Harbour staff, fish farmers and small diving contractors need to look at quay walls, nets, moorings and ship bottoms without sending a diver. They need a compact inspection underwater ROV that one person carries from a van, launches from a quay and flies over a thin two-wire tether. It must move ahead and astern, turn, rise and dive, and stay level while it looks. They work in salt water, often dark and murky, have only hand tools, and want to recharge it without opening it. If power fails at sea, it must come up by itself.

It also carries the users' acoustic locator beacon upright. The beacon has a 10 mm stem, 76 mm long, under a head 70 mm high and up to 18 mm across, and runs on 5 V.

The maker is a small marine equipment firm with a general machine shop and an assembly bench. It can order castings, mouldings, printed parts, extrusions, cut and formed sheet, weldments, composites, circuit boards and coatings.

| Target or limit | Value |
|---|---|
| Volume | 60 a year |
| Working depth | 100 m, salt water, IP68 |
| Length, width, height with beacon | 760 × 430 × 350 mm at most |
| Mass in air | 10 kg at most |
| Running time | 4 h at a mean draw of 50 W |
| Speed ahead in still water | 1 m/s |
| Camera aim | at least 40° left, right, up and down |
| Payload | 1 kg, still floating level |
| Lift on the rope, or pull on the tether | 250 N |
| Hand load on a thruster or the stern | 150 N |
| Knock on a lamp | 100 N |
| Temperature | −5 to 45 °C |
| Cost of parts and assembly | 4,500 euros at most |

The designer's answer:

**1. What the depth and the quay ask for**

At 100 m the sea presses with 1,025 × 9.81 × 100 = 1.0 MPa. On land the worst loads come from people: a jerk on the rope of three times the estimated weight, 3 × 8.5 × 9.81 = 250 N, and a 150 N hand on whatever sticks out. The design therefore needs as little dry space as possible and short load paths to it.

**2. One dry tube, and everything else hung on it**

An open frame round a plastic tube would work, but the frame, its clamps and its joints are extra pieces. I make the tube, with its rear closure, the frame. It is aluminium 6061, 148 mm outside and 228 mm long, and 14 tapped holes take brackets, beacon holder and skid. Plastic would hold those threads poorly.

The wall is 13.5 mm where the frame's screws enter and goes down to 3 mm in the pockets between. Hoop stress there is 1.0 × 74 / 3 = 25 MPa. The thick lands stand at most 108 mm apart and keep the thin wall from buckling.

The rear closure has a 9 mm end wall. As a clamped plate it sees 0.75 × 1.0 × (61.6 / 9)² = 35 MPa, before the holes raise it locally. Each hull joint has two O-rings, 135 × 2, squeezed 20%.

**3. Five thrusters, none of them sideways**

Two thrusters beside the stern of the hull drive and steer. Three upright ones, two at the bow and one in the tail, control heave, pitch and roll. A single upright unit would be cheaper but could not correct both pitch and roll. A sixth unit for sideways motion would add a motor, controller, socket and plug to the cost, and the brief does not ask for it.

At 1 m/s, about 0.06 m² of frontal area with a drag coefficient of 1 needs 0.5 × 1,000 × 0.06 × 1² = 30 N. Each motor gives 0.25 N m at 3,600 rpm, or 94 W. If half of that reaches the jet, through the 35 cm² between hub and tip of a 78 mm propeller, each gives (4 × 1,000 × 0.0035 × 47²)^(1/3) = 31 N at a standstill. The pair then has about twice the drag, less what it loses at speed.

**4. Motors that run wet**

A sealed motor needs a shaft seal against 1 MPa, five times over. I let the water in: the stator is potted, the shaft is stainless and the bushes are plastic. The water cools and lubricates. This also saves cost, because the electromagnetic parts are bought frameless and the rest is simple turning and printing.

At 300 rpm per volt, 0.25 N m takes 7.9 A and the 0.5 N m peak takes 15.7 A. The controllers are rated at 30 A. Paired propellers have opposite hands, so their torques cancel.

**5. Looking round from inside**

A fixed camera behind a flat window cannot be aimed by 40°. I use a clear polycarbonate dome, 6 mm thick and 67 mm in outer radius, stressed to 1.0 × 67 / (2 × 6) = 5.6 MPa. The pan and tilt axes cross 3 mm from its centre, so the view shifts little as the camera turns.

Two micro servos turn the head 45° each way. The tilting parts weigh under 40 g, with their centre within 20 mm of the axis, so they need at most 0.008 N m, against 0.18 N m at stall. The dome and its skirt are one piece, so there is no bonded joint to leak. Two lamps stand 200 mm apart, one on each side of the dome, so that less of their light scatters straight back into the lens.

**6. Four hours of energy, and a way out for the heat**

A pack of 14.8 V × 15 Ah holds 222 Wh, and 222 / 50 = 4.4 h. At 75 × 150 × 40 mm it hangs under a deck in the 121 mm bore, with the boards above it.

Five motors at peak would draw 79 A. The thruster rail has a 60 A fuse, and the control board holds the mean to 45 A. Lamps and link have their own 5 A fuse, so a thruster fault leaves them alive.

The controllers lie on a 54 × 3 mm pure aluminium strip that leads to the wetted end wall, and a soft pad joins the power board to it. Thrust is reduced when the pack passes 50 °C or the board 75 °C. The pack charges through the tether socket.

**7. Standing, floating and carrying**

A welded tube frame would need a jig and many joints. The skid is one 6 mm ABS sheet with two legs bent down 39°, 303 mm wide overall. Steel hangs on the skid, under the buoyant hull, which keeps the vehicle upright without power. Foam floats on the legs help to carry the weight.

The keel weight (0.49 kg) and two ballast bars (0.28 kg each) come off for a payload. It takes the keel weight's four screws, and 1 kg replaces nearly the same mass.

**8. Cables that unplug from outside**

Thruster and lamp cables end in plugs on the closure's end wall. The hull can be wired, shut and leak-tested before anything is hung on it. The four kinds of socket differ in pins and keys, so a charger cannot enter a motor socket. Sprung hooks on the drive brackets keep the passing cables off the propellers.

**How the pieces are made**

- Hull, closure, dome, lamp bodies, bezels and shafts are turned. Hull, closure and dome are then drilled and milled where a lathe cannot reach.
- Brackets, tail, motor bases, noses, propellers and camera parts are printed in nylon powder. At 60 to 300 a year their shapes do not repay moulds, and milling them would work against the cost aim.
- The four side ducts are identical, 240 a year, and take about three times the room of a motor base in a printer, so a mould pays here first. They are moulded in polycarbonate. Their wall is even, and the bore is narrowest at the struts, where the mould parts.
- Skid, deck, rear bulkhead and heat bridge are laser-cut sheet, bent where needed.
- Crossbars, ballast, keel weight and bridle eye are sawn from bar and drilled. Cradles are milled from acetal, bow floats from rigid foam.
- Frameless motors, battery, computer, controllers, servos, sockets, seals and anodes are bought.

**Order of assembly and service**

1. Build the motors, then screw them into ducts and tail. Build the lamps and fit lamps and thrusters to their brackets.
2. Fit sockets, switch, relief valve and depth sensor to the closure.
3. Build the tray on the closure and plug in all inside leads.
4. Slide the hull over the tray, screw it on, fit the dome and draw a vacuum through the relief valve's port.
5. Add skid, keel weight, beacon and brackets. Plug in the cables, then fit the tail.
6. To open it: take the tail off, pull the bow and beacon plugs, free the cables from their hooks, undo the bridle's knots and remove four closure screws.

**Check against the brief**

- Volume, 60 a year: met; only the duct needs a mould.
- Depth 100 m and IP68: to be tested. The stresses above are low for their materials.
- Size: met, 685 × 390 × 317 mm against 760 × 430 × 350 mm.
- Mass: not shown. The estimate is 8.5 kg, but drawn pieces and bought parts add up to about 9 kg, too near the 10 kg for a rough sum. A full list of weights is needed.
- Running time: met by calculation with a new, warm pack, 4.4 h at 50 W; to be tested with a cold or aged one, since the margin is only a tenth. A pack that holds under 200 Wh even when warm misses the 4 h and must be replaced. The two drive motors at rated torque take 234 W and would empty the pack in under an hour.
- Speed: to be tested.
- Camera aim: met, 45° each way against 40°.
- Payload: 1 kg has its place; level floating is to be tested. The exchange suits a payload about as dense as steel, and a bulkier one needs some ballast left on. The front crossbar's screw is for light accessories only.
- Lift, tether, hand and knock loads: to be tested. A hand on the stern gives 150 N × 281 mm = 42 N m at the tail's screws.
- Temperature: to be tested, hot water at full thrust first.
- Beacon: met, a 10.4 mm bore holds the stem and a socket gives 5 V. It is the highest point and has no guard yet; one must be added within the 33 mm left in height. To take it out of its holder, the plug must first come off its cable.
- Charging without opening: met, through two pins of the tether socket. The protection board must still be shown to block charging below 0 °C, which harms the cells.
- Rising without power: to be tested. The reserve in sea water is small, perhaps 0.2 kg, so each vehicle is trimmed in a tank of sea water; fresh water would take that reserve away.
- Hand tools: met, but opening the hull takes many steps.
- Cost: not costed; the parts list must be priced against the 4,500 euros before release. Printed brackets, flooded motors, the one-sheet skid and the missing sixth thruster serve it.

The vehicle cannot push sideways. Aluminium and stainless steel meet in salt water, so two zinc anodes need regular changing. They protect only hull and closure: the aluminium rotor bases, pressed on stainless shafts, need to be stainless too or to pass a long soak test.

design.py (build123d, millimetres) builds the pieces and their assembly, and ends with product, the parts list, where each made piece names the folder of its shop programs. Its other words: bodies: what moves as one, the first standing still; joins: how the copies of a body hold; joints: a tree, each at 0 in the pose drawn; cables: drawn only; order: each copy with the way it comes from, and how far; show: about six seconds of the product at work; yearly: how many are made in a year; spec: the ratings, loads, sizes and flows of such a product; drives: what moves each axis; tools: tool points with their payload. Part 1 of 4:

FILE: design.py
"""Compact inspection ROV: pressure hull with a camera dome, five thrusters, two lamps and an arched skid."""
import functools
import math

from build123d import *


# Hull frame: y aft from the dome's seat, z from the hull's axis; angles count from the top toward port (+x).
AXIS_Z = 179
PITCH = {2: 0.4, 2.5: 0.45, 3: 0.5, 4: 0.7, 5: 0.8, 6: 1, 10: 1}
CLEAR = {2: 2.4, 2.5: 2.9, 3: 3.4, 4: 4.5, 5: 5.5, 6: 6.6, 10: 10.2}
INSERT_D, INSERT_L = 4, 5  # heat-set insert M3

# Hull tube, with the same spigot at both ends
HULL_R, HULL_BORE_R, HULL_L = 74, 60.5, 228  # 2.5 of metal at least lies under every tapped hole
HULL_POCKETS = [(35, 85, 71), (87, 195, 71), (198, 213, 66)]  # from, to, radius: the wall is thin between the lands that take screws; the tray slides over their 45 degree ramps
SEAL_R, GUIDE_R, SEAL_PLAY = 70, 70.7, 0.1  # bores of dome and closure
SPIGOT_L, SEAL_L, LEAD_L = 18, 8.2, 1.8
GROOVE_R, GROOVE_W, GROOVES = 68.4, 2.6, (1.4, 5.2)
SEAL_CORD = 2  # O-ring 135 x 2, squeezed 20%
LOCK_Y, LOCK_THREAD = 12.5, 5.4  # radial screws on the wet side of the rings
DOME_LOCKS, CLOSURE_LOCKS = (90, -90), (100, -100, 145, -145)
FRAME_THREAD = 7.2
PRY_ANGLES, PRY_W, PRY_DEPTH = (50, 230), 10, 2  # notches for levering dome and closure off their rings
ANODE_ANGLE, ANODE_Y, ANODE_D, ANODE_H, ANODE_GRIP, ANODE_THREAD = 147, (197, 234), 19, 8, 5, 6.2  # a zinc disc each on bare spot faces of hull and closure

# Dome
DOME_R, DOME_WALL, SKIRT_R, SKIRT_L, FLANGE_T = 67, 6, 75.5, SPIGOT_L - 0.5, 5  # the clear skirt runs full length all round, to take its two screws
DOME_BLEND_Y, DOME_BLEND_R = -11.5, 6  # dome, flange and skirt are one piece

# Rear closure
CLOSURE_R, CLOSURE_Y, CLOSURE_WALL = 76.5, HULL_L - SPIGOT_L, 5.5
LIP_R, LIP_END = 74.5, 220
SHOULDER_Y, SHOULDER_R, TAIL_Y = 246, 195, 312
RIB_R, RIB_Y = 64, (229, 239)  # frame for the drive brackets
FLOOR_Y, BACK_Y = 305, 314  # end wall
RING_R, RING_END, RING_LOCK_Y = (52, 57), 323, 318.5  # spigot for the tail
PORT_D, SPOT_D, SPOT_DEPTH = 10, 20, 0.8  # M10 x 1 ports, tapped through the wall
PORT_WALL, BACK_SPOT_D, LOCK_NUT = CLOSURE_WALL - SPOT_DEPTH, 14.6, (12, 3)  # a nut locks each fitting from inside
PORTS = {"probe": (-28, 270), "tether": (-21, 247), "post": (-7, 293), "switch": (2, 262), "vent": (140, 275)}
GLANDS = [(-22, -19), (22, -19), (-38, 0), (38, 0), (13, 39), (-13, -39), (13, -39)]  # five thrusters, two lamps
DEPTH_AT = (-12, 37)  # a socket wrench goes over its head
STUD_FLAT, HOLE_FLAT, HOLE_CORNER_R = 4, 4.2, 2  # from the axis: D-shaped holes keep the end wall's sockets from turning
SOCKET_KINDS = {"tether": (4, 60), "probe": (5, 90), "motor": (3, 120), "lamp": (2, 150)}  # pins, and the angle between the two keys: a plug enters only its own kind
FLOOR_THREAD = 5.8

# Thruster: z along the shaft toward the nose, 0 at the duct's lip; the mounting pad faces +x
BOW_AT, DRIVE_AT, TAIL_AT = (138, 37, 33), (145, 242, 6), (0, 550, 11)
DUCT_R, DUCT_L, THROAT_R, EXIT_R = 50, 45, 40.7, 45  # one even wall, for the mould
PAD_PITCH, PAD_Z, PAD_W = 19, -27, 28  # four M3 on a 19 mm square
HUB_R, HUB_WALL, HUB_Z, WEB_Z = 20, 2.5, (-6, 8.5), (2.5, 5.5)
ARMS, ARM_T, FOOT_R, FOOT_W, FOOT_Z, ARM_SCREW_Z = 4, 5, 46, 8, -12.5, -7
FIT = 0.2  # play a side between printed pieces
STATOR_BORE, TUBE_R, TUBE_END = 10, 4.85, -18.5  # bearing tube, with a glue gap to the stator
BUSH_D, BUSH_OVER, BUSH_L, BUSH_FLANGE, BUSH_T = 7, 0.04, 5, 11, 1  # sold oversize for a reamed H7 seat
STACK_Z, STATOR_R, TEETH = (-17.5, -7.5), 13.8, 9
LEAD_X, LEAD_Z, LEAD_BEND_R, LEAD_PLAY = 10, -4.5, 19, 0.5  # the jacketed cable is potted into the stator, and bends out under the nose
MAGNET_R, IRON_R, MAGNETS = 14.3, (16, 17.3), 12
ROTOR_Z, END_PLAY, LEAD_IN = (-25, -20.5), 0.1, 0.4
SHAFT_D, SHAFT_RUN_D, SHAFT_SEAT_D, SHAFT_NECK_D, SHAFT_HEAD_D, SHAFT_END = 5, 4.88, 5.03, 4.2, 7, 15.5  # 0.08 of play is left in the pressed bushes, for the water film
WASHER_Z = WEB_Z[1] + BUSH_T + END_PLAY
COLLAR_D, COLLAR_L, COLLAR_Z = 12, 7, WASHER_Z + 1
PROP_R, PROP_PITCH, BLADES, PROP_END, PROP_SCREW_R = 39, 80, 3, -28.5, 10
DRAIN_R, DRAIN_D, DRAIN_ANGLES = 12, 5, (60, 120, 240, 300)  # brine and sand leave the rotor's cup through base and hub
BLADE_ROWS = [(16, -16.5, 25, 4), (28, -17.8, 20.5, 2.2), (40, -19, 11, 1.5)]  # radius, height, chord, thickness
BLADE_EDGE_R = 0.5  # sintered nylon forms no thinner edge
NOSE_ARC, NOSE_SCREW_R, NOSE_SEAT_Z, NOSE_VENT_D = 30, 14, 17.5, 2.4
CONE_Z, CONE_TIP, STRUT_Z = -30, -67, -37  # the bore is narrowest at the struts, where its mould parts
MOTOR_CABLE, LAMP_CABLE = 6, 4

# Tail
TAIL_ROWS = [(TAIL_Y, 65, 65), (342, 54.5, 54.5), (372, 46.5, 46.5), (402, 42, 41), (432, 41, 38), (462, 43, 36.5), (492, 48, 36),
             (522, 53, 36), (552, 56, 35), (582, 47, 29), (612, 15, 9)]  # y, half width, half height
TAIL_WALL, BARREL_R, BARREL_H, TAIL_SEAT_R = 2.2, 52.5, 50, 60.5
TAIL_LOCKS, TAIL_ARM_TURN, TAIL_ARM_BORE = (0, 180, 90, -90), 45, 7
FIN_ANGLE = 36
FIN_ROWS = [(30, 558, 92, 10), (50, 560, 88, 9.5), (70, 564, 82, 8.5), (84, 567, 71, 7.5), (92, 569, 52, 6), (96, 570, 26, 3.5)]  # radius, y, chord, thickness
CABLE_SLOT_ANGLE, CABLE_SLOT_W, CABLE_BAY_W, CABLE_BAY_Y = 124, 42, 54, (340, 382)
TAIL_FLOAT_D, TAIL_FLOAT_MOUTH_D, TAIL_FLOAT_Y, TAIL_RIB_Y = 67, 82, (380, 500), (440, 464)
TAIL_CABLE_AT, TAIL_CABLE_HOLE = ((9, -16), (21, 13)), 12  # where the cable goes into the float and leaves it
EYE_Y, EYE_Z, EYE_R, EYE_WIRE, EYE_COLLAR = 474, 37, 5.5, 4, 12
EYE_BOLT_L, EYE_NUT_Z, EYE_COLUMN_R = 80, -33, 8  # the eye is bolted right through a column
TAIL_VENT_D, TAIL_VENT_Y = 4, 329  # lets the air out of the flooded tail

# Side brackets, lamps and probe
SADDLE_T = 6
BOW_SCREWS, DRIVE_SCREWS, PROBE_SCREWS = [(112, 31), (108, 86), (73, 86)], [(75, 235), (105, 235)], [(-78, 197), (-102, 197)]  # angle, y
BOW_RIBS, BOW_RIB_X, BOW_WEB_X, BOW_RIB_Z, BOW_END = [(22, 27), (48, 54), (74, 78)], 85, 83, 27, 93
BOW_CABLE_X, DRIVE_CABLE_X, BOW_BLOCK_Z = 81, 88, 25
DRIVE_BAR_X, DRIVE_BAR_Y, DRIVE_BAR_H, DRIVE_BLOCK_Y, DRIVE_TAIL_SEAT = 82, (228, 325), 20, (252, 286), 77
DRIVE_SADDLE_T, DRIVE_SADDLE_ANGLES = 8, (68, 112)
GUIDE_Y, GUIDE_H, GUIDE_GAP, GUIDE_T, GUIDE_ROOT_R = (228, SHOULDER_Y), 7, 3.5, (2.5, 1.5), 2  # a sprung hook keeps the passing cables off the propeller
GUIDE_ANGLES = (110, 130, 131, 134.5)  # the hook's heel, its square catch, and the foot and tip of its lead-in, by which a finger also lifts it
GROMMET_D, GROMMET_L, GROMMET_HEAD = 8, 4, 11.6
LAMP_AT, LAMP_R, LAMP_L, HANGER_T = (100, 0, -35), 23, 47, 11
LAMP_POCKET_R, LAMP_WALL_Z, LAMP_ROOM_R, LAMP_SCREW_R, LAMP_GLAND_X = 15.5, (20, 28), 17.75, 18.5, 7.2  # the pocket takes a socket wrench on the penetrator
WINDOW_R, WINDOW_Z, WINDOW_PLAY = 21.5, (40, 46), 0.1  # toughened glass 43 x 6
WINDOW_LAND_R, WINDOW_CORD, WINDOW_REBATE = 19.5, 1.5, 1.15  # the glass lies on a metal land, inside an O-ring 39 x 1.5 that is squeezed 23%
BEZEL_THREAD, BEZEL_PITCH, BEZEL_Z, BEZEL_LIP_R = 44, 0.75, 30, 20.25
LAMP_BREAK = 0.3  # chamfer on the edges of body and bezel that a hand or the cable meets
CELL_PITCH, LED_BOARD_R, LAMP_WIRE_Y, BOARD_T = 11.5, 17.5, 1.6, 1.6
PROBE_AT, PROBE_D, HOLDER_W, HOLDER_Z, HOLDER_SET_Z = (-82, 184), 10, 15, (-8, 68), 50
PROBE_NECK, PROBE_TIP_D, PROBE_TIP_L = 24, 18, 46
POST_H, CLEVIS = 11, (14, 12, 20)
ROPE_D, ROPE_HOLE, ROPE_Y, ROPE_STOP_D, ROPE_STOP_L = 6.5, 7, 168, 9.5, 5

# Skid: u runs down a leg's top face from the bend, h stands on that face
SKID_TOP, SKID_T, SKID_HALF, LEG_ANGLE, SKID_BEND_R = 101, 6, 32.5, 39, 6
SKID_MID, SKID_FRONT, SKID_NOTCH_W, SKID_NOTCH = 139, -48, 56, 16
LEG_SIN, LEG_COS = math.sin(math.radians(LEG_ANGLE)), math.cos(math.radians(LEG_ANGLE))
LEG_L = (SKID_TOP - SKID_T * LEG_COS) / LEG_SIN
LEG_START = (SKID_BEND_R + SKID_T) * math.tan(math.radians(LEG_ANGLE / 2))
LEG_FRONT = [(LEG_START, SKID_FRONT), (30, -73, 25), (112, -52, 190), (LEG_L, -11, 90)]
LEG_WINDOW = [(36, 14), (70, -24, 38), (122, -3, 85), (132, 18, 28)]
LEG_ARC_SLOT, LEG_ARC_W = [(89, -37), (117, -24), (138, -5)], 5
SLOT_U, SLOT_L, SLOT_W, SLOT_PITCH, SLOTS = 143, 70, 5.5, 79, 3
FLOAT_U, FLOAT_Y, FLOAT_CORNER_Y, FLOAT_T, FLOAT_CORNER_R, FLOAT_EDGE_R = (12, 72), (-75, 80), -65, 30, 20, 10
CROSS_U, CROSS_Y, CROSS_W, CROSS_EDGE_R = 64, -36, 15, 2
FLOAT_SCREWS = [(CROSS_U, CROSS_Y), (31, CROSS_Y), (26, 55)]
SLEEVE_D, SLEEVE_HOLE, SLEEVE_L, SLEEVE_SINK = 7, 6.8, 28.5, 6  # the floats' screws clamp through these
ROPE_U = 22
BALLAST_U, BALLAST_T, BALLAST_L, STUD_U, STUD_Y, STUD_L, SPACER_L = (126, 142), 8, 278, 136, 9, 30, 5
CRADLE_Y, CRADLE_W, CRADLE_L, CRADLE_SCREW_X = (34, 86, 196), 56, 20, 11
KEEL_W, KEEL_T, KEEL_Y = 50, 10, (-32, 92)  # trims the vehicle level; a payload takes its four screws, and its place and that of the ballast bars
KEEL_BUSH, KEEL_FLANGE, KEEL_BORE = (6, 8), (10, 3.2), 6.2  # bushes insulate the steel from its screws, and so from the hull

# Electronics tray
MASK_R, MASK_Y, MASK_T, MASK_WALL = HULL_BORE_R - 0.4, 33, 3, 1.5
GUTTER_W, GUTTER_Y = 16, 23  # the mask is open under the pan servo
BULKHEAD_Y, BULKHEAD_T = 216, 3
RODS, ROD_AF, ROD_STUD, POST_STUD, ROD_THREAD, ROD_CHAMFER = [(x, z) for z in (24, -24) for x in (-45, 45)], 6, 9, 5, 8, 1
DECK_Z, DECK_T, DECK_W, TAB_X, TAB_W = -7, 3, 100, 22, 14
DECK_SINK = 5.6  # ISO 10642 M2.5: the screws over the battery's flat top lie flush
BATTERY, BATTERY_R, BATTERY_Y, BATTERY_PLAY = (75, 150, 40), 11, 38, 0.5  # twelve 21700 cells, nested three wide, two high and two long, and their protection board
SADDLE_L, SADDLE_WALL, SADDLE_SCREW_X, SADDLE_SINK = 14, 2.5, 45, 1.5
SADDLE_Y = (BATTERY_Y - SADDLE_WALL + SADDLE_L / 2, BATTERY_Y + BATTERY[1] + SADDLE_WALL - SADDLE_L / 2)
STANDOFF_L, STACK_L, COMPUTER_T = 8, 12, 1.4
COMPUTER, COMPUTER_HOLES, COMPUTER_Y = (56, 85), (49, 58), 72  # single-board computer, holes 58 x 49
HEADER_X, HEADER_PINS, HEADER_PITCH, HEADER_SOCKET_H = -COMPUTER_HOLES[0] / 2, 20, 2.54, 8.5  # the control board plugs on to the computer's 2 x 20 header
JACK_X, JACK_Z, JACK, JACK_DEPTH, RJ45_L = 18, 8, (11.9, 6.8), 13, 21  # RJ45
CONTROL_BOARD, POWER_BOARD, POWER_HOLES, POWER_Y = (60, 66), (76, 80), (68, 72), 168
POWER_PLUGS = {"battery": (-33.2, 11.5), "switch": (-20.5, -22.7), "charge": (-23.5, -33), "control": (33, -16.75), "port lamp": (33, 3), "starboard lamp": (33, 14.6), "modem": (33, 25)}
ESC_PLUGS = [(x, 32) for x in (-24, 24, -12, 12, 0)]
CONTROL_PLUGS = {"power": (-6.5, 28), "pan": (-3.5, 20.5), "tilt": (-13.5, 20.5), "pack": (15, 28), "controllers": (25, 12), "probe": (25, -3), "depth": (-17.5, 9), "aft leak": (-17.5, -2),
                 "fore leak": (12, -28)}
XT90, XT90_PITCH, XT90_PIN, XT90_TAIL, XT90_SINK, XT90_PLUG_H = (10.3, 21, 20), 10.9, 4.5, 3.6, 11, 18  # the battery's socket on the power board; its plug is angled
MODEM, MODEM_HOLES, MODEM_AT = (52, 30), 45, (-43.5, 86)
MODEM_SOCKETS, MODEM_SOCKET_Y, MODEM_H = {"tether": -12, "5 V": 0, "Ethernet": 12}, (7, 14), 9  # they look up, along the deck's starboard edge
CARRIER_T, CARRIER_W, CARRIER_FOOT, CARRIER_L, CARRIER_TIP_R, CARRIER_SCREWS = 3, 54, 25, 172, 6, [(-14, 14), (14, 14)]
HEAT_PAD, HEAT_PAD_AT = (32, 42), (1, -12)  # under the power board's shunt, MOSFETs and converter
ESC, ESC_PITCH, ESC_Y = (17, 34, 7), 18.5, 264
PHASE_PLUG, PHASE_PIN, PHASE_PITCH = (4.8, 10), (3.5, 6), 5.5  # single 3.5 mm bullet contacts: they pass the end wall's holes and nuts on their leads
DRIVER, DRIVER_X, DRIVER_Y = (20.3, 31.8, 12.2), 39.5, (66, 110)  # lamp drivers
LEAK_PROBE = (16, 6, 1.5)

# Camera head: both axes cross on the hull's axis
HEAD_Y = -3
SERVO_CASE, SERVO_AXIS, SERVO_UP, SERVO_DOWN = (22.8, 12.2), 6.1, 6.8, 15.9
SERVO_EARS, SERVO_EAR_T, SERVO_HOLES, SERVO_BOSS_H, HORN_TOP, HORN_T, HORN = 32.3, 2.5, 27.8, 4, 15, 1.5, (7.2, 15)
SERVO_MID = SERVO_AXIS - SERVO_CASE[0] / 2
SERVO_SCREWS = [(SERVO_MID + side * SERVO_HOLES / 2, 0) for side in (-1, 1)]
YOKE_X, YOKE_T, YOKE_W, YOKE_Z = 18, 4, 14, -25
PAN_Z = YOKE_Z - YOKE_T + HORN_T - HORN_TOP
TILT_X = YOKE_X + HORN_T - HORN_TOP
SERVO_PLATE_T, SERVO_RAIL, PIVOT_D = 5, 12, 4
FACE, FACE_Y, FACE_T = (35, 29), -11, 3
CAMERA, CAMERA_HOLES, CAMERA_Y = (25, 24), [(x, z) for x in (-10.5, 10.5) for z in (10, -2.5)], -16
PAN_RANGE = TILT_RANGE = 45

LOW = (Align.CENTER, Align.CENTER, Align.MIN)
HIGH = (Align.CENTER, Align.CENTER, Align.MAX)
ABOUT_Y = Plane.XY  # profiles as (radius, y)
ABOUT_Z = Plane.XZ  # profiles as (radius, z)


def outline(points, plane=Plane.XY):
    """A face through points (a, b); (a, b, r) is reached on an arc that turns left, or right if r is negative."""
    with BuildSketch(plane) as sketch:
        with BuildLine():
            for start, end in zip(points, [*points[1:], points[0][:2]]):
                if len(end) == 3:
                    RadiusArc(start[:2], end[:2], -end[2])
                else:
                    Line(start[:2], end)
        make_face()
    return sketch.sketch


def mirrored(points, middle):
    """The same run of lines and arcs mirrored about b = middle, and walked on from its far end."""
    radii = [p[2:] for p in points[1:]] + [()]
    return [(p[0], 2 * middle - p[1], *r) for p, r in zip(points, radii)][::-1]


def span(x, y, z):
    """A block between the given limits."""
    return Solid.make_box(x[1] - x[0], y[1] - y[0], z[1] - z[0], Plane((x[0], y[0], z[0])))


def radial(angle, y, r):
    """A place on the hull whose z points outward."""
    return Rot(0, angle, 0) * Pos(0, y, r)


def facing(at, way):
    """A place whose z points the given way."""
    return Location(Plane(at, z_dir=way))


def shoulder(y, wall=0):
    """The closure's radius at y, outside or under its wall."""
    return CLOSURE_R - SHOULDER_R + math.sqrt((SHOULDER_R - wall) ** 2 - (y - SHOULDER_Y) ** 2)


def port(name):
    """The spot face of one of the closure's ports, square to its skin."""
    angle, y = PORTS[name]
    return radial(angle, y, shoulder(y)) * Rot(-math.degrees(math.asin((y - SHOULDER_Y) / SHOULDER_R)), 0, 0) * Pos(0, 0, -SPOT_DEPTH)


def drilled_depth(d, thread):
    return thread + 1.6 * PITCH[d]


@functools.cache
def tapped(d, thread):
    """A blind tapped hole down from z = 0, with its tap drill's run-out and point."""
    core, depth = (d - PITCH[d]) / 2, drilled_depth(d, thread)
    with BuildPart() as hole:
        revolve(outline([(0, 1), (d / 2, 1), (d / 2, -thread), (core, -thread), (core, -depth), (0, -depth - 0.6 * core)], ABOUT_Z), Axis.Z)
    return hole.part


@functools.cache
def seat(d, head, under, over, sunk=False):
    """A screw's way: its clearance hole under z = 0, and room for head and driver over it."""
    cone = (head - CLEAR[d]) / 2 if sunk else 0
    with BuildPart() as hole:
        revolve(outline([(0, over), (head / 2, over), (head / 2, 0), (CLEAR[d] / 2, -cone), (CLEAR[d] / 2, -under), (0, -under)], ABOUT_Z), Axis.Z)
    return hole.part


def insert_hole():
    Cylinder(INSERT_D / 2, INSERT_L + 1.5, align=HIGH, mode=Mode.SUBTRACT)


# Pressure hull

SEAL_LAND_R, GUIDE_LAND_R = SEAL_R - SEAL_PLAY, GUIDE_R - SEAL_PLAY
SPIGOT = [(SEAL_LAND_R - 0.4, 0), (SEAL_LAND_R, 0.4), (SEAL_LAND_R, SEAL_L + LEAD_L), (GUIDE_LAND_R, SEAL_L + LEAD_L + 0.4), (GUIDE_LAND_R, SPIGOT_L),
          (HULL_R - 0.5, SPIGOT_L), (HULL_R, SPIGOT_L + 0.5)]
HULL_MOUTH = [(HULL_BORE_R, 0.8), (HULL_BORE_R + 0.8, 0)]
DOME_LOCK_SEATS = [radial(a, LOCK_Y, GUIDE_LAND_R) for a in DOME_LOCKS]
CLOSURE_LOCK_SEATS = [radial(a, HULL_L - LOCK_Y, GUIDE_LAND_R) for a in CLOSURE_LOCKS]
CRADLE_HOLES = [(side * CRADLE_SCREW_X, y) for y in CRADLE_Y for side in (-1, 1)]
HULL_SEATS = [*(radial(side * a, y, HULL_R) for side in (-1, 1) for a, y in BOW_SCREWS), *(radial(a, y, HULL_R) for a, y in PROBE_SCREWS),
              *(Pos(x, y, -math.sqrt(HULL_R ** 2 - x ** 2)) * Rot(0, 180, 0) for x, y in CRADLE_HOLES)]
ANODE_SEATS = [radial(ANODE_ANGLE, y, r - SPOT_DEPTH) for y, r in zip(ANODE_Y, (HULL_R, CLOSURE_R))]
GROOVE_STARTS = [*GROOVES, *(HULL_L - y - GROOVE_W for y in GROOVES)]


def ring(r, y):
    return outline([(r[0], y[0]), (r[1], y[0]), (r[1], y[1]), (r[0], y[1])], ABOUT_Y)


def pocket(start, end, r):
    ramp = r - HULL_BORE_R
    return [(HULL_BORE_R, start), (r, start + ramp), (r, end - ramp), (HULL_BORE_R, end)]


def pry_notches(rim):
    with Locations(*[radial(a, rim, HULL_R) for a in PRY_ANGLES]):
        Box(PRY_W, 2 * PRY_DEPTH, PRY_W, mode=Mode.SUBTRACT)


def anode_seat(place):
    with Locations(place):
        Cylinder(SPOT_D / 2, 5, align=LOW, mode=Mode.SUBTRACT)
        add(tapped(4, ANODE_THREAD), mode=Mode.SUBTRACT)


def make_anode():
    with BuildPart() as anode:
        Cylinder(ANODE_D / 2, ANODE_H, align=LOW)
        chamfer(anode.edges().sort_by(Axis.Z)[-1], 1.5)
        with Locations((0, 0, ANODE_GRIP)):
            add(seat(4, 8, ANODE_GRIP, ANODE_H), mode=Mode.SUBTRACT)
    return anode.part


def make_hull():
    with BuildPart() as hull:
        revolve(outline([*HULL_MOUTH, *SPIGOT, *mirrored([*HULL_MOUTH, *SPIGOT], HULL_L / 2)], ABOUT_Y), Axis.Y)
        for y in GROOVE_STARTS:
            revolve(ring((GROOVE_R, HULL_R), (y, y + GROOVE_W)), Axis.Y, mode=Mode.SUBTRACT)
        for sizes in HULL_POCKETS:
            revolve(outline(pocket(*sizes), ABOUT_Y), Axis.Y, mode=Mode.SUBTRACT)
        with Locations(*DOME_LOCK_SEATS, *CLOSURE_LOCK_SEATS):
            add(tapped(4, LOCK_THREAD), mode=Mode.SUBTRACT)
        with Locations(*HULL_SEATS):
            add(tapped(4, FRAME_THREAD), mode=Mode.SUBTRACT)
        anode_seat(ANODE_SEATS[0])
    return hull.part


DOME_INNER_R = DOME_R - DOME_WALL
DOME_OUTSIDE = [(0, -DOME_R), (math.sqrt(DOME_R ** 2 - DOME_BLEND_Y ** 2), DOME_BLEND_Y, DOME_R), (DOME_R + 1.4, -7.4, -DOME_BLEND_R), (SKIRT_R - 2.5, -FLANGE_T + 1), (SKIRT_R, 0.5, 5.4),
                (SKIRT_R, SKIRT_L)]
DOME_INSIDE = [(GUIDE_R + 0.5, SKIRT_L), (GUIDE_R, SKIRT_L - 0.5), (GUIDE_R, SEAL_L + LEAD_L), (SEAL_R, SEAL_L), (SEAL_R, 0), (DOME_INNER_R, 0), (0, -DOME_INNER_R, -DOME_INNER_R)]


def make_dome():
    with BuildPart() as dome:
        revolve(outline([*DOME_OUTSIDE, *DOME_INSIDE], ABOUT_Y), Axis.Y)
        with Locations(*[radial(a, LOCK_Y, SKIRT_R) for a in DOME_LOCKS]):
            Cylinder(CLEAR[4] / 2, 2 * DOME_WALL, mode=Mode.SUBTRACT)
        pry_notches(SKIRT_L)
    return dome.part


CLOSURE_LIP = [(HULL_R, CLOSURE_Y), (LIP_R, CLOSURE_Y + 1), (LIP_R, LIP_END), (CLOSURE_R, HULL_L)]
CLOSURE_SKIN = [(CLOSURE_R, SHOULDER_Y), (shoulder(TAIL_Y), TAIL_Y, SHOULDER_R)]
CLOSURE_RING = [(RING_R[1], TAIL_Y), (RING_R[1], RING_END - 0.5), (RING_R[1] - 0.5, RING_END), (RING_R[0], RING_END), (RING_R[0], BACK_Y), (0, BACK_Y)]
CLOSURE_INSIDE = [(0, FLOOR_Y), (shoulder(FLOOR_Y, CLOSURE_WALL), FLOOR_Y), (CLOSURE_R - CLOSURE_WALL, SHOULDER_Y, CLOSURE_WALL - SHOULDER_R),
                  (CLOSURE_R - CLOSURE_WALL, RIB_Y[1]), (RIB_R, RIB_Y[1]), (RIB_R, RIB_Y[0]), (SEAL_R, RIB_Y[0]), (SEAL_R, HULL_L - SEAL_L), (GUIDE_R, HULL_L - SEAL_L - LEAD_L),
                  (GUIDE_R, CLOSURE_Y + 0.5), (GUIDE_R + 0.5, CLOSURE_Y)]
DRIVE_SEATS = [radial(side * a, y, CLOSURE_R) for side in (-1, 1) for a, y in DRIVE_SCREWS]
FLOOR_SEATS = [facing((x, FLOOR_Y, z), (0, -1, 0)) for x, z in (*RODS, *CARRIER_SCREWS)]
BACK_SEATS = [facing((x, BACK_Y, z), (0, 1, 0)) for x, z in (*GLANDS, DEPTH_AT)]


def keyed_hole():
    """A D-shaped hole, its flat toward +x."""
    with BuildSketch() as hole:
        Circle(CLEAR[PORT_D] / 2)
        split(bisect_by=Plane.YZ.offset(HOLE_FLAT), keep=Keep.BOTTOM)
        fillet([v for v in hole.vertices() if abs(v.X - HOLE_FLAT) < 0.01], HOLE_CORNER_R)
    return hole.sketch


def make_closure():
    with BuildPart() as closure:
        revolve(outline([*CLOSURE_LIP, *CLOSURE_SKIN, *CLOSURE_RING, *CLOSURE_INSIDE], ABOUT_Y), Axis.Y)
        with Locations(*map(port, PORTS)):
            Cylinder(SPOT_D / 2, 5, align=LOW, mode=Mode.SUBTRACT)
            Cylinder(PORT_D / 2, 14, align=HIGH, mode=Mode.SUBTRACT)
            with Locations((0, 0, -PORT_WALL)):
                Cylinder(BACK_SPOT_D / 2, 2, align=HIGH, mode=Mode.SUBTRACT)
        pry_notches(CLOSURE_Y)
        for place in BACK_SEATS[:-1]:
            extrude(place * keyed_hole(), BACK_Y - FLOOR_Y, dir=(0, -1, 0), mode=Mode.SUBTRACT)
        with Locations(BACK_SEATS[-1]):
            Cylinder(CLEAR[PORT_D] / 2, BACK_Y - FLOOR_Y, align=HIGH, mode=Mode.SUBTRACT)
        anode_seat(ANODE_SEATS[1])
        with Locations(*[radial(a, HULL_L - LOCK_Y, LIP_R) for a in CLOSURE_LOCKS]):
            Cylinder(CLEAR[4] / 2, 14, mode=Mode.SUBTRACT)
        with Locations(*[radial(a, RING_LOCK_Y, RING_R[1]) for a in TAIL_LOCKS]):
            Cylinder(4 / 2, 12, mode=Mode.SUBTRACT)
        with Locations(*DRIVE_SEATS):
            add(tapped(4, FRAME_THREAD), mode=Mode.SUBTRACT)
        with Locations(*FLOOR_SEATS):
            add(tapped(3, FLOOR_THREAD), mode=Mode.SUBTRACT)
    return closure.part


# Thruster

ARM_SEATS = [Rot(0, 0, 360 / ARMS * k) * Pos(DUCT_R, 0, ARM_SCREW_Z) * Rot(0, 90, 0) for k in range(ARMS)]
DUCT_SEATS = ARM_SEATS[1:]  # no driver reaches the arm that faces the bracket: its foot only sits in its pocket
PAD_SEATS = [Pos(DUCT_R, a * PAD_PITCH / 2, PAD_Z + b * PAD_PITCH / 2) * Rot(0, 90, 0) for a in (-1, 1) for b in (-1, 1)]


def foil(x, z, chord, thick):
    """A streamlined section across the radius x, with its chord along the shaft."""
    with BuildSketch(Plane((x, 0, z), x_dir=(0, 0, 1), z_dir=(1, 0, 0))) as section:
        Ellipse(chord / 2, thick / 2)
    return section.sketch


@functools.cache
def tail_cone():
    """The hollow cone behind the propeller, on four struts that reach into the duct's wall."""
    with BuildPart() as cone:
        strut = extrude(foil(HUB_R - 3, STRUT_Z, 11, 3.2), THROAT_R + 3 - (HUB_R - 3), dir=(1, 0, 0), mode=Mode.PRIVATE)
        with PolarLocations(0, ARMS, start_angle=180 / ARMS):
            add(strut)
        revolve(outline([(0, CONE_TIP), (HUB_R, STRUT_Z, 35), (HUB_R - 0.2, CONE_Z), (0, CONE_Z)], ABOUT_Z), Axis.Z)
        revolve(outline([(0, CONE_TIP + 3.5), (HUB_R - 2.6, STRUT_Z, 33), (HUB_R - 2.4, CONE_Z), (0, CONE_Z)], ABOUT_Z), Axis.Z, mode=Mode.SUBTRACT)
        Cylinder(1.5, -2 * CONE_TIP, mode=Mode.SUBTRACT)  # drain
    return cone.part


DUCT_EXIT, DUCT_RIM, ARM_SINK = (EXIT_R - 1.2, -DUCT_L), (DUCT_R - 0.4, -2.6), 6


def make_duct(drilled=True):
    wall = [(THROAT_R, STRUT_Z), (DUCT_EXIT[0] - 0.5, -DUCT_L, 14), DUCT_EXIT, (EXIT_R, 1.2 - DUCT_L, 1.25), (EXIT_R + 0.3, -22), (*DUCT_RIM, -52), (DUCT_RIM[0] - 2.2, 0, 2.7),
            (EXIT_R + 0.4, -1.7, 2.3), (THROAT_R + 0.2, -22, 52)]
    with BuildPart() as duct:
        with BuildSketch(Plane.XY.offset(DUCT_RIM[1])):  # bosses behind the motor's feet
            with PolarLocations(DUCT_R - 3.4, ARMS):
                Rectangle(7, 13)
        extrude(amount=FOOT_Z - 2.5 - DUCT_RIM[1], taper=1)
        with BuildSketch(Plane.YZ.offset(DUCT_R)):  # pad: four bosses on a frame
            with Locations((0, PAD_Z)):
                Rectangle(PAD_PITCH + 2, PAD_PITCH + 2)
                Rectangle(PAD_PITCH - 2, PAD_PITCH - 2, mode=Mode.SUBTRACT)
                with GridLocations(PAD_PITCH, PAD_PITCH, 2, 2):
                    Circle(INSERT_D)
        extrude(amount=THROAT_R + 1.5 - DUCT_R, taper=-1)
        revolve(outline([(0, 1), (DUCT_RIM[0] - 2.2, 1), (EXIT_R + 1.5, -2), (THROAT_R + 1, -16), (0, -16)], ABOUT_Z), Axis.Z, mode=Mode.SUBTRACT)
        revolve(outline(wall, ABOUT_Z), Axis.Z)
        add(tail_cone())
        with BuildSketch(Plane.XY.offset(FOOT_Z)):
            with PolarLocations(FOOT_R + FIT - 4, ARMS):
                Rectangle(8, FOOT_W + 2 * FIT)
        extrude(amount=1 - FOOT_Z, taper=-0.8, mode=Mode.SUBTRACT)
        with Locations(*PAD_SEATS):
            insert_hole()
        if drilled:
            with Locations(*DUCT_SEATS):
                add(seat(3, ARM_SINK, 7, 1, sunk=True), mode=Mode.SUBTRACT)
    return duct.part


BUSH_SEATS = [Pos(0, 0, WEB_Z[1]), Pos(0, 0, TUBE_END) * Rot(180, 0, 0)]
LEAD_TOP, LEAD_WAY = LEAD_Z + LEAD_BEND_R, MOTOR_CABLE + 2 * LEAD_PLAY


def make_motor_base():
    with BuildPart() as base:
        arm = loft([foil(HUB_R - 1.5, 1.4, 13.6, ARM_T), foil(THROAT_R + 2, -7.4, 9.4, ARM_T + 1.2)], mode=Mode.PRIVATE)
        foot = extrude(outline([(THROAT_R + 1, FOOT_Z), (FOOT_R, FOOT_Z), (FOOT_R, -2.5), (THROAT_R + 4, -2.5), (THROAT_R + 1, -9)], ABOUT_Z), FOOT_W / 2, both=True, mode=Mode.PRIVATE)
        inner = HUB_R - HUB_WALL
        revolve(outline([(0, TUBE_END), (TUBE_R - 0.5, TUBE_END), (TUBE_R, TUBE_END + 0.5), (TUBE_R, STACK_Z[1]), (TUBE_R + 1.5, STACK_Z[1]), (TUBE_R + 1.5, WEB_Z[0]),
                         (inner, WEB_Z[0]), (inner, HUB_Z[0]), (HUB_R, HUB_Z[0]), (HUB_R, HUB_Z[1]), (inner, HUB_Z[1]), (inner, WEB_Z[1]), (0, WEB_Z[1])], ABOUT_Z), Axis.Z)
        with PolarLocations(0, ARMS):
            add(arm)
            add(foot)
        with Locations((0, 0, HUB_Z[0])):
            with PolarLocations(HUB_R - 1, 3 * ARMS, start_angle=15):
                Box(5, 3.5, 2, mode=Mode.SUBTRACT)  # cooling water leaves here
        with Locations((0, NOSE_SCREW_R, HUB_Z[1]), (0, -NOSE_SCREW_R, HUB_Z[1])):
            Cylinder(INSERT_D + 0.2, INSERT_L + 3, align=HIGH)
            insert_hole()
        Cylinder(BUSH_D / 2, 60, mode=Mode.SUBTRACT)  # one bore for both bushes
        with Locations((LEAD_X, 0, WEB_Z[1]), (-LEAD_X, 0, WEB_Z[1])):
            Cylinder(LEAD_WAY / 2, 8, mode=Mode.SUBTRACT)  # for the stator's cable, and for water
        with BuildSketch(Plane.XY.offset(LEAD_Z)):  # the cable's bend, through web and rim
            with Locations((LEAD_X + 0.1, 0)):
                Circle(LEAD_WAY / 2 - 0.05)
        revolve(axis=Axis((LEAD_X + LEAD_BEND_R, 0, LEAD_Z), (0, 1, 0)), revolution_arc=90, mode=Mode.SUBTRACT)
        with Locations(*[place * Pos(0, 0, FOOT_R - DUCT_R) for place in ARM_SEATS]):
            Cylinder(1.2, 7, align=HIGH, mode=Mode.SUBTRACT)
    return base.part


def make_nose():
    def ogive(wall):
        height = math.sqrt((NOSE_ARC - wall) ** 2 - (NOSE_ARC - HUB_R) ** 2)
        return outline([(0, HUB_Z[1]), (HUB_R - wall, HUB_Z[1]), (0, HUB_Z[1] + height, NOSE_ARC - wall)], ABOUT_Z)

    screws = [(0, side * NOSE_SCREW_R) for side in (-1, 1)]
    with BuildPart() as nose:
        revolve(ogive(0), Axis.Z)
        with BuildPart(mode=Mode.SUBTRACT):
            revolve(ogive(HUB_WALL + 1), Axis.Z)
            with Locations(*screws):
                Cylinder(4.6, 80, mode=Mode.SUBTRACT)
        with BuildSketch(Plane.XY.offset(HUB_Z[1])):  # pilot in the motor base
            Circle(HUB_R - HUB_WALL - FIT)
            Circle(HUB_R - HUB_WALL - 1.6, mode=Mode.SUBTRACT)
            Rectangle(12, 2 * HUB_R, mode=Mode.SUBTRACT)
        extrude(amount=1.5, both=True)
        with Locations(*[(x, y, NOSE_SEAT_Z) for x, y in screws]):
            add(seat(3, 6.2, NOSE_SEAT_Z - HUB_Z[1] + 1, 25), mode=Mode.SUBTRACT)
        with Locations((0, 0, HUB_Z[1] + NOSE_VENT_D)):  # vents between the arms
            with PolarLocations(HUB_R, ARMS, start_angle=180 / ARMS):
                Cylinder(NOSE_VENT_D / 2, 4 * HUB_WALL, rotation=(0, 90, 0), mode=Mode.SUBTRACT)
        with BuildSketch(Plane.YZ.offset(LEAD_X)):  # notch for the cable
            with Locations((0, LEAD_TOP - 6)):
                SlotCenterToCenter(10, LEAD_WAY, rotation=90)
        extrude(amount=HUB_R, mode=Mode.SUBTRACT)
    return nose.part


DRAINS = [Rot(0, 0, a) * Pos(DRAIN_R, 0, ROTOR_Z[1]) for a in DRAIN_ANGLES]


def blade_section(r, z, chord, thick):
    """Two arcs that run into round edges, across the radius r and set to the propeller's pitch."""
    tip, crown = chord / 2 - BLADE_EDGE_R, thick / 2 - BLADE_EDGE_R
    with BuildSketch(Plane((r, 0, z), x_dir=(0, 2 * math.pi * r, -PROP_PITCH), z_dir=(1, 0, 0))) as section:
        with BuildLine():
            for side in (-1, 1):
                ThreePointArc((-side * tip, 0), (0, side * crown), (side * tip, 0))
        make_face()
        offset(amount=BLADE_EDGE_R)
    return section.sketch


@functools.cache
def make_left_propeller():
    with BuildPart() as propeller:
        blade = loft([blade_section(*row) for row in BLADE_ROWS], mode=Mode.PRIVATE)
        with Locations((0, 0, PROP_END)):
            Cylinder(HUB_R, HUB_Z[0] - 0.8 - PROP_END, align=LOW)
        with PolarLocations(0, BLADES):
            add(blade)
        Cylinder(PROP_R, 80, mode=Mode.INTERSECT)
        with Locations((0, 0, ROTOR_Z[0])):
            Cylinder(IRON_R[1] + FIT, 30, align=LOW, mode=Mode.SUBTRACT)
        Cylinder(SHAFT_HEAD_D / 2 + FIT, 80, mode=Mode.SUBTRACT)
        with PolarLocations(PROP_SCREW_R, 2):
            Cylinder(CLEAR[3] / 2, 80, mode=Mode.SUBTRACT)
        with Locations(*DRAINS):
            Cylinder(DRAIN_D / 2 + FIT, 20, align=HIGH, mode=Mode.SUBTRACT)
    return propeller.part


def make_right_propeller():
    with BuildPart() as propeller:
        add(mirror(make_left_propeller(), Plane.XZ, mode=Mode.PRIVATE))
    return propeller.part


ROTOR_BOSS_Z = TUBE_END - BUSH_T - END_PLAY
ROTOR_PROFILE = [(TUBE_R, ROTOR_BOSS_Z), (TUBE_R, ROTOR_Z[1]), (IRON_R[0] - 0.43, ROTOR_Z[1]), (IRON_R[0] - 0.03, ROTOR_Z[1] - 0.4), (IRON_R[0] - 0.03, ROTOR_Z[0] + 1),
                 (IRON_R[1], ROTOR_Z[0] + 1), (IRON_R[1], ROTOR_Z[0])]


def make_rotor_base():
    with BuildPart() as base:
        revolve(outline([(SHAFT_D / 2, ROTOR_BOSS_Z), *ROTOR_PROFILE, (SHAFT_D / 2 + LEAD_IN, ROTOR_Z[0]), (SHAFT_D / 2, ROTOR_Z[0] + LEAD_IN)], ABOUT_Z), Axis.Z)
        with PolarLocations(PROP_SCREW_R, 2):
            Cylinder(3 / 2, 80, mode=Mode.SUBTRACT)
        with Locations(*DRAINS):
            Cylinder(DRAIN_D / 2, 20, mode=Mode.SUBTRACT)
    return base.part


SET_Z, SHAFT_NECK_W = COLLAR_Z + COLLAR_L / 2, 4  # the collar can be shifted 0.5 each way, to set the end play
SHAFT_PROFILE = [(SHAFT_RUN_D / 2 - 0.4, SHAFT_END), (SHAFT_RUN_D / 2, SHAFT_END - 0.4), (SHAFT_RUN_D / 2, ROTOR_BOSS_Z), (SHAFT_SEAT_D / 2, ROTOR_BOSS_Z - 0.4),
                 (SHAFT_SEAT_D / 2, ROTOR_Z[0]), (SHAFT_HEAD_D / 2, ROTOR_Z[0]), (SHAFT_HEAD_D / 2, ROTOR_Z[0] - 1.5)]


def make_shaft():
    with BuildPart() as shaft:
        revolve(outline([(0, SHAFT_END), *SHAFT_PROFILE, (0, SHAFT_PROFILE[-1][1])], ABOUT_Z), Axis.Z)
        with BuildSketch(Plane.XY.offset(SET_Z)):  # neck for the collar's set screw
            Circle(SHAFT_D)
            Circle(SHAFT_NECK_D / 2, mode=Mode.SUBTRACT)
        extrude(amount=SHAFT_NECK_W / 2, both=True, mode=Mode.SUBTRACT)
    return shaft.part


def make_collar():
    with BuildPart() as collar:
        Cylinder(COLLAR_D / 2, COLLAR_L, align=LOW)
        chamfer(collar.edges().filter_by(GeomType.CIRCLE), 0.3)
        Hole(SHAFT_D / 2)
        with Locations(facing((0, 0, COLLAR_L / 2), (-1, 0, 0))):
            Cylinder(3 / 2, COLLAR_D, align=LOW, mode=Mode.SUBTRACT)
    return collar.part


def make_stator():
    middle, stack = sum(STACK_Z) / 2, STACK_Z[1] - STACK_Z[0]
    with BuildPart() as stator:
        with BuildSketch(Plane.XY.offset(STACK_Z[0])):
            Circle(STATOR_R)
            Circle(STATOR_R - 1.3, mode=Mode.SUBTRACT)
            with PolarLocations(STATOR_R, TEETH, start_angle=180 / TEETH):
                Rectangle(4, 1.8, mode=Mode.SUBTRACT)
            with PolarLocations(9.8, TEETH):
                Rectangle(6.6, 2.8)
            Circle(STATOR_BORE / 2 + 2)
            Circle(STATOR_BORE / 2, mode=Mode.SUBTRACT)
        extrude(amount=stack)
        with BuildSketch(Plane.YZ.offset(7.4)) as coil:
            with Locations((0, middle)):
                RectangleRounded(4.9, stack + 4, 2)
        coil = extrude(amount=4.6, mode=Mode.PRIVATE)
        with PolarLocations(0, TEETH):
            add(coil)
        with Locations((LEAD_X, 0, STACK_Z[1])):  # potting round the cable's jacket
            Cylinder(LEAD_WAY / 2, LEAD_Z - STACK_Z[1], align=LOW)
    return stator.part


def make_magnet_ring():
    with BuildPart() as magnets:
        with BuildSketch(Plane.XY.offset(STACK_Z[0])):
            Circle(IRON_R[0] + 0.5)
            Circle(MAGNET_R, mode=Mode.SUBTRACT)
            with PolarLocations(IRON_R[0], MAGNETS):
                Rectangle(5, 1.5, mode=Mode.SUBTRACT)
        extrude(amount=STACK_Z[1] - STACK_Z[0])
        with BuildSketch(Plane.XY.offset(ROTOR_Z[0] + 1)):
            Circle(IRON_R[1])
            Circle(IRON_R[0], mode=Mode.SUBTRACT)
        extrude(amount=STACK_Z[1] + 0.5 - ROTOR_Z[0] - 1)
    return magnets.part


def make_bush():
    with BuildPart() as bush:
        Cylinder((BUSH_D + BUSH_OVER) / 2, BUSH_L - BUSH_T, align=HIGH)
        chamfer(bush.edges().sort_by(Axis.Z)[0], 0.3)
        Cylinder(BUSH_FLANGE / 2, BUSH_T, align=LOW)
        Cylinder(SHAFT_D / 2, 3 * BUSH_L, mode=Mode.SUBTRACT)
    return bush.part


# Tail

TAIL_MOTOR = Pos(*TAIL_AT) * Rot(0, 0, -TAIL_ARM_TURN)
TAIL_LEAD_TURN = (TAIL_MOTOR * Pos(THROAT_R + 1.5, 0, LEAD_TOP)).position
FLOAT_WAY = [Vector(x, y, z) for (x, z), y in zip(TAIL_CABLE_AT, TAIL_FLOAT_Y)]


def tail_body(wall=0):
    """The boom, from the closure to the stern; with a wall, the room inside it."""
    with BuildPart() as body:
        for y, half_w, half_h in TAIL_ROWS:
            with BuildSketch(Plane.XZ.offset(-min(y, TAIL_ROWS[-1][0] - 1.5 * wall))):
                Ellipse(half_w - wall, half_h - wall - 0.01)
        loft()
    return body.part

def make_tail():
    centre, top, lip = Pos(0, TAIL_AT[1], 0), BARREL_H, TAIL_AT[2]
    bore = [(BARREL_R - 3, -top), (THROAT_R, lip - 31, -45), (THROAT_R, lip - 13), (43.5, top - 8), (BARREL_R - 5, top, -9)]
    with BuildPart() as barrel:
        revolve(outline([(0, -top), (BARREL_R, -top), (BARREL_R, top), (0, top)], ABOUT_Z), Axis.Z)
        fillet(barrel.edges().filter_by(GeomType.CIRCLE), 2)
    with BuildPart() as passage:
        revolve(outline([(0, -top), *bore, (0, top)], ABOUT_Z), Axis.Z)
    with BuildPart() as liner:  # the duct's own wall, with a column for each motor arm
        revolve(outline([(0, -top), (BARREL_R - 1, -top), (BARREL_R - 1, 10 - top), (THROAT_R + 5.5, 10 - top), (THROAT_R + TAIL_WALL, lip - 31), (THROAT_R + TAIL_WALL, lip - 13),
                         (45.5, top - 13), (BARREL_R - 1, top - 13), (BARREL_R - 1, top), (0, top)], ABOUT_Z), Axis.Z)
        with PolarLocations(0, ARMS, start_angle=TAIL_ARM_TURN):
            add(span((THROAT_R, DUCT_R + 1), (-7, 7), (lip + FOOT_Z - 3, top - 5)))
    with BuildPart() as fin:
        for r, y, chord, thick in FIN_ROWS:
            with BuildSketch(Plane.YZ.offset(r)):
                with Locations((y, 0)):
                    Ellipse(chord / 2, thick / 2)
        loft()
    with BuildPart() as room:
        add(tail_body(TAIL_WALL))
        add(span((-70, 70), (TAIL_Y - 1, RING_END + 1), (-70, 70)), mode=Mode.SUBTRACT)
        with Locations(centre):
            Cylinder(BARREL_R - TAIL_WALL, 2 * top - 10)
            add(liner.part, mode=Mode.SUBTRACT)
        with Locations((0, EYE_Y, 0)):
            Cylinder(EYE_COLUMN_R, 2 * top, mode=Mode.SUBTRACT)
    with BuildPart() as tail:
        add(tail_body())
        with Locations(centre):
            add(barrel.part)
        with Locations(*[Rot(0, a, 0) for a in (FIN_ANGLE, -FIN_ANGLE, 180 + FIN_ANGLE, 180 - FIN_ANGLE)]):
            add(fin.part)
        add(room.part, mode=Mode.SUBTRACT)
        with Locations(centre):
            add(passage.part, mode=Mode.SUBTRACT)
        with Locations(TAIL_MOTOR):
            add(tail_cone())
            with PolarLocations(0, ARMS):
                add(span((THROAT_R - 3, FOOT_R + FIT), (-FOOT_W / 2 - FIT, FOOT_W / 2 + FIT), (FOOT_Z, top)), mode=Mode.SUBTRACT)
            with Locations(*[place * Pos(0, 0, (TAIL_ARM_BORE - ARM_SINK) / 2) for place in ARM_SEATS]):  # the cone runs on out to a bore that clears the head
                add(seat(3, TAIL_ARM_BORE, 7.5, 30, sunk=True), mode=Mode.SUBTRACT)
        for a in (90, -90, 180):  # ribs that hold the float
            with Locations(Rot(0, a, 0)):
                add(span((-1.5, 1.5), TAIL_RIB_Y, (TAIL_FLOAT_D / 2, 35.8 if a == 180 else 41)))
        revolve(outline([(0, TAIL_Y), (RING_R[1] + FIT + 0.8, TAIL_Y), (RING_R[1] + FIT, TAIL_Y + 0.8), (RING_R[1] + FIT, RING_END + 1.5), (0, RING_END + 1.5)], ABOUT_Y), Axis.Y, mode=Mode.SUBTRACT)
        with Locations(*[radial(a, RING_LOCK_Y, TAIL_SEAT_R) for a in TAIL_LOCKS]):
            add(seat(4, 9, 5, 6), mode=Mode.SUBTRACT)
        with Locations(*[radial(a, RING_LOCK_Y, TAIL_SEAT_R) for a in TAIL_LOCKS[2:]]):  # open toward the bow, so that the tail slides under the drive brackets
            Box(9, RING_LOCK_Y - TAIL_Y, 6, align=(Align.CENTER, Align.MAX, Align.MIN), mode=Mode.SUBTRACT)
        for side in (-1, 1):  # the side cables come in here, and the water
            with BuildSketch(Plane(radial(side * CABLE_SLOT_ANGLE, 0, 30))):
                with Locations((0, (TAIL_Y + CABLE_BAY_Y[0]) / 2)):
                    Rectangle(CABLE_SLOT_W, CABLE_BAY_Y[0] - TAIL_Y + 24)
                with Locations((0, sum(CABLE_BAY_Y) / 2)):
                    RectangleRounded(CABLE_BAY_W, CABLE_BAY_Y[1] - CABLE_BAY_Y[0], 12)
            extrude(amount=45, mode=Mode.SUBTRACT)
        with Locations(facing(TAIL_LEAD_TURN, FLOAT_WAY[1] - TAIL_LEAD_TURN)):
            Cylinder(MOTOR_CABLE / 2 + 2, 25, align=LOW, mode=Mode.SUBTRACT)
        with Locations((0, TAIL_AT[1], -top)):
            with PolarLocations(47, ARMS):
                Cylinder(2, 24, mode=Mode.SUBTRACT)  # drains
        with Locations((0, TAIL_VENT_Y, RING_R[0])):
            Cylinder(TAIL_VENT_D / 2, 15, align=LOW, mode=Mode.SUBTRACT)
        with Locations((0, EYE_Y, EYE_Z)):
            Cylinder(EYE_COLLAR / 2 + 0.5, 3, align=HIGH)
        with Locations(facing((0, EYE_Y, EYE_NUT_Z), (0, 0, -1))):
            add(seat(5, 13, EYE_BOLT_L, 10), mode=Mode.SUBTRACT)
    return tail.part


FLOAT_HOLE = facing(FLOAT_WAY[0], FLOAT_WAY[0] - FLOAT_WAY[1])
TAIL_FLOAT_SKIN = [(TAIL_FLOAT_D / 2 - 1, TAIL_FLOAT_Y[1]), (TAIL_FLOAT_D / 2, TAIL_FLOAT_Y[1] - 1), (TAIL_FLOAT_D / 2, TAIL_RIB_Y[0] - 1), (TAIL_FLOAT_MOUTH_D / 2, TAIL_FLOAT_Y[0])]
FORK_W, FORK_Y = 2 * EYE_COLUMN_R + 1, EYE_Y - EYE_COLUMN_R - 1


def make_tail_float():
    with BuildPart() as block:
        revolve(outline([(0, TAIL_FLOAT_Y[1]), *TAIL_FLOAT_SKIN, (0, TAIL_FLOAT_Y[0])], ABOUT_Y), Axis.Y)
        with Locations((0, FORK_Y, 0)):  # round the eye's column
            Box(FORK_W, TAIL_FLOAT_D, TAIL_FLOAT_MOUTH_D, align=(Align.CENTER, Align.MIN, Align.CENTER), mode=Mode.SUBTRACT)
        with Locations(FLOAT_HOLE):
            Cylinder(TAIL_CABLE_HOLE / 2, 300, mode=Mode.SUBTRACT)
    return block.part


# Brackets

def saddle(r, angles, y, thick=SADDLE_T):
    """A shell that lies on the hull between two angles."""
    with BuildPart() as shell:
        revolve(Rot(0, angles[0] - 90, 0) * ring((r, r + thick), y), Axis.Y, angles[1] - angles[0])
    return shell.part


def bow_place(side):
    return Pos(side * BOW_AT[0], *BOW_AT[1:]) * Rot(0, 0, 90 + 90 * side)


def drive_place(side):
    return Pos(side * DRIVE_AT[0], *DRIVE_AT[1:]) * Rot(90, 0, 0) * Rot(0, 0, 90 + 90 * side)


def lamp_place(side):
    return Pos(side * LAMP_AT[0], *LAMP_AT[1:]) * Rot(90, 0, 0) * Rot(0, 0, 90 + 90 * side)


LAMP_SEATS = [Pos(0, side * LAMP_SCREW_R, 0) * Rot(180, 0, 0) for side in (-1, 1)]
PAD_GRIP = 5  # bracket under the heads of a thruster's screws


@functools.cache
def make_port_bow_bracket():
    pad_x, front = BOW_AT[0] - DUCT_R, BOW_RIBS[0][0]
    lamp_y = LAMP_AT[1]
    with BuildPart() as bracket:
        add(saddle(HULL_R, (72, 117), (front, BOW_END)))
        add(saddle(HULL_R, (68, 80), (BOW_RIBS[2][1], BOW_END)))  # its screw stands high, where a driver clears the duct
        for y in BOW_RIBS:
            add(span((68, BOW_RIB_X), y, (-BOW_RIB_Z, BOW_RIB_Z)))
        add(span((69, pad_x), (front, BOW_RIBS[1][1]), (-12, BOW_BLOCK_Z)))
        add(span((68, BOW_WEB_X), (BOW_RIBS[1][1], BOW_RIBS[2][0]), (-BOW_RIB_Z, BOW_RIB_Z)))  # takes the thruster's twist to the rear screws
        add(span((SKIRT_R + 1, pad_x), (lamp_y + 1, BOW_RIBS[0][1]), (-BOW_RIB_Z, -8)))  # carries the lamp, under the way to the dome's screw
        add(span((pad_x - 3.5, pad_x), (front - 4, front), (-8, BOW_BLOCK_Z)))
        with Locations(lamp_place(1)):
            Cylinder(LAMP_R - 1, HANGER_T, align=HIGH)
            Cylinder(LAMP_GLAND_X + LAMP_CABLE, 2 * HANGER_T, mode=Mode.SUBTRACT)
            with Locations(*[place * Pos(0, 0, HANGER_T) for place in LAMP_SEATS]):
                add(seat(3, 6.2, HANGER_T, 6), mode=Mode.SUBTRACT)
        revolve(outline([(0, 0), (SKIRT_R + 0.6, 0), (SKIRT_R + 0.6, SPIGOT_L + 1), (HULL_R, SPIGOT_L + 1), (HULL_R, HULL_L), (0, HULL_L)], ABOUT_Y), Axis.Y, mode=Mode.SUBTRACT)
        with Locations(*[radial(a, y, HULL_R + SADDLE_T) for a, y in BOW_SCREWS]):
            add(seat(4, 8, SADDLE_T + 1, 20), mode=Mode.SUBTRACT)
        with Locations(*[bow_place(1) * place * Pos(0, 0, PAD_GRIP) for place in PAD_SEATS]):
            add(seat(3, 6.2, PAD_GRIP, 20), mode=Mode.SUBTRACT)
        with Locations((BOW_CABLE_X, BOW_AT[1], 5)):
            Cylinder(GROMMET_D / 2, 50, mode=Mode.SUBTRACT)
    return bracket.part


def make_starboard_bow_bracket():
    with BuildPart() as bracket:
        add(mirror(make_port_bow_bracket(), Plane.YZ, mode=Mode.PRIVATE))
    return bracket.part


def cable_hook():
    """A sprung arm that runs on round the closure from the end of the drive bracket's saddle, and tapers toward its tip."""
    def at(r, angle):
        return r * math.sin(math.radians(angle)), r * math.cos(math.radians(angle))

    root, (heel, catch, foot, tip) = DRIVE_SADDLE_ANGLES[1], GUIDE_ANGLES
    lip, inner, outer = CLOSURE_R + GUIDE_GAP, CLOSURE_R + GUIDE_H, CLOSURE_R + GUIDE_H + GUIDE_T[0]
    with BuildPart() as hook:
        with BuildSketch(Plane.XZ.offset(-GUIDE_Y[1])) as section:
            add(outline([at(lip, heel), at(lip, root), at(inner, root), (*at(inner, catch), -inner), at(lip, catch), at(lip, foot), at(inner, tip),
                         at(inner + GUIDE_T[1], tip), (*at(outer, heel), outer)]))
            fillet(section.vertices().sort_by_distance(at(inner, root))[0], GUIDE_ROOT_R)
        extrude(amount=GUIDE_Y[1] - GUIDE_Y[0])
    return hook.part


@functools.cache
def make_port_drive_bracket():
    pad_x, z = DRIVE_AT[0] - DUCT_R, DRIVE_AT[2]
    with BuildPart() as bracket:
        add(span((62, DRIVE_BAR_X), DRIVE_BAR_Y, (-DRIVE_BAR_H / 2, DRIVE_BAR_H / 2 + z)))
        with BuildSketch(Plane.YZ.offset(pad_x)):
            with Locations((sum(DRIVE_BLOCK_Y) / 2, z)):
                RectangleRounded(DRIVE_BLOCK_Y[1] - DRIVE_BLOCK_Y[0], PAD_W + 2, 4)
        extrude(amount=68 - pad_x)
        add(saddle(CLOSURE_R, DRIVE_SADDLE_ANGLES, (DRIVE_BAR_Y[0], DRIVE_BLOCK_Y[0] + 4), DRIVE_SADDLE_T))
        add(cable_hook())
        with Locations(facing((DRIVE_CABLE_X, DRIVE_BLOCK_Y[0], z), (0, -1, 0))):
            Cylinder(GROMMET_HEAD / 2 + 0.4, 30, align=LOW, mode=Mode.SUBTRACT)
        revolve(outline([(0, CLOSURE_Y), (CLOSURE_R, CLOSURE_Y), *CLOSURE_SKIN, (CLOSURE_SKIN[-1][0] + 0.3, TAIL_Y + 20), (0, TAIL_Y + 20)], ABOUT_Y), Axis.Y, mode=Mode.SUBTRACT)
        with Locations(radial(90, RING_LOCK_Y, TAIL_SEAT_R)):
            Cylinder(4.3, 8, align=LOW)
        with Locations(radial(90, RING_LOCK_Y, DRIVE_TAIL_SEAT)):
            add(seat(4, 8, 20, 10), mode=Mode.SUBTRACT)
        with Locations(*[radial(a, y, CLOSURE_R + SADDLE_T) for a, y in DRIVE_SCREWS]):
            add(seat(4, 8, SADDLE_T + 1, 20), mode=Mode.SUBTRACT)
        with Locations(*[drive_place(1) * place * Pos(0, 0, PAD_GRIP) for place in PAD_SEATS]):
            add(seat(3, 6.2, PAD_GRIP, 30), mode=Mode.SUBTRACT)
        with Locations(facing((DRIVE_CABLE_X, sum(DRIVE_BLOCK_Y) / 2, z), (0, 1, 0))):
            Cylinder(GROMMET_D / 2, 40, mode=Mode.SUBTRACT)
    return bracket.part


def make_starboard_drive_bracket():
    with BuildPart() as bracket:
        add(mirror(make_port_drive_bracket(), Plane.YZ, mode=Mode.PRIVATE))
    return bracket.part


HOLDER_SET = facing((PROBE_AT[0], PROBE_AT[1] + PROBE_D / 2 + 7, HOLDER_SET_Z), (0, 1, 0))


def make_probe_holder():
    x, y = PROBE_AT
    with BuildPart() as holder:
        with BuildSketch(Plane.XY.offset(HOLDER_Z[0])):
            with Locations(PROBE_AT):
                RectangleRounded(HOLDER_W, HOLDER_W + 1, 2)
        extrude(amount=HOLDER_Z[1] - HOLDER_Z[0])
        add(saddle(HULL_R, (-107, -73), (y, PROBE_SCREWS[0][1] + 6)))
        with Locations(HOLDER_SET):
            Cylinder(INSERT_D + 0.5, 6, align=HIGH)
            Cylinder(CLEAR[3] / 2, 9, align=HIGH, mode=Mode.SUBTRACT)
            Cylinder(INSERT_D / 2, INSERT_L + 0.5, align=HIGH, mode=Mode.SUBTRACT)
        with Locations((x, y, 0)):
            Cylinder(PROBE_D / 2 + FIT, 200, mode=Mode.SUBTRACT)
        with Locations(*[radial(a, at, HULL_R + SADDLE_T) for a, at in PROBE_SCREWS]):
            add(seat(4, 8, SADDLE_T + 1, 20), mode=Mode.SUBTRACT)
    return holder.part


def make_probe():
    with BuildPart() as probe:
        revolve(outline([(0, -HOLDER_Z[1] + HOLDER_Z[0]), (PROBE_D / 2, -HOLDER_Z[1] + HOLDER_Z[0]), (PROBE_D / 2, 0), (6, 0), (6, 10), (8.3, 17), (8.3, PROBE_NECK), (0, PROBE_NECK)], ABOUT_Z), Axis.Z)
    return probe.part


def make_probe_tip():
    r, top = PROBE_TIP_D / 2, PROBE_NECK + PROBE_TIP_L
    with BuildPart() as tip:
        revolve(outline([(0, PROBE_NECK), (r, PROBE_NECK), (r, top - 20), (r - 0.6, top - 19), (r - 0.6, top - 2), (r - 2.6, top, 2), (0, top)], ABOUT_Z), Axis.Z)
    return tip.part


# Lamp: z forward from its back face

BEZEL_CORE_R, LAMP_MOUTH_Z = BEZEL_THREAD / 2 - 0.6, WINDOW_Z[0] - WINDOW_REBATE
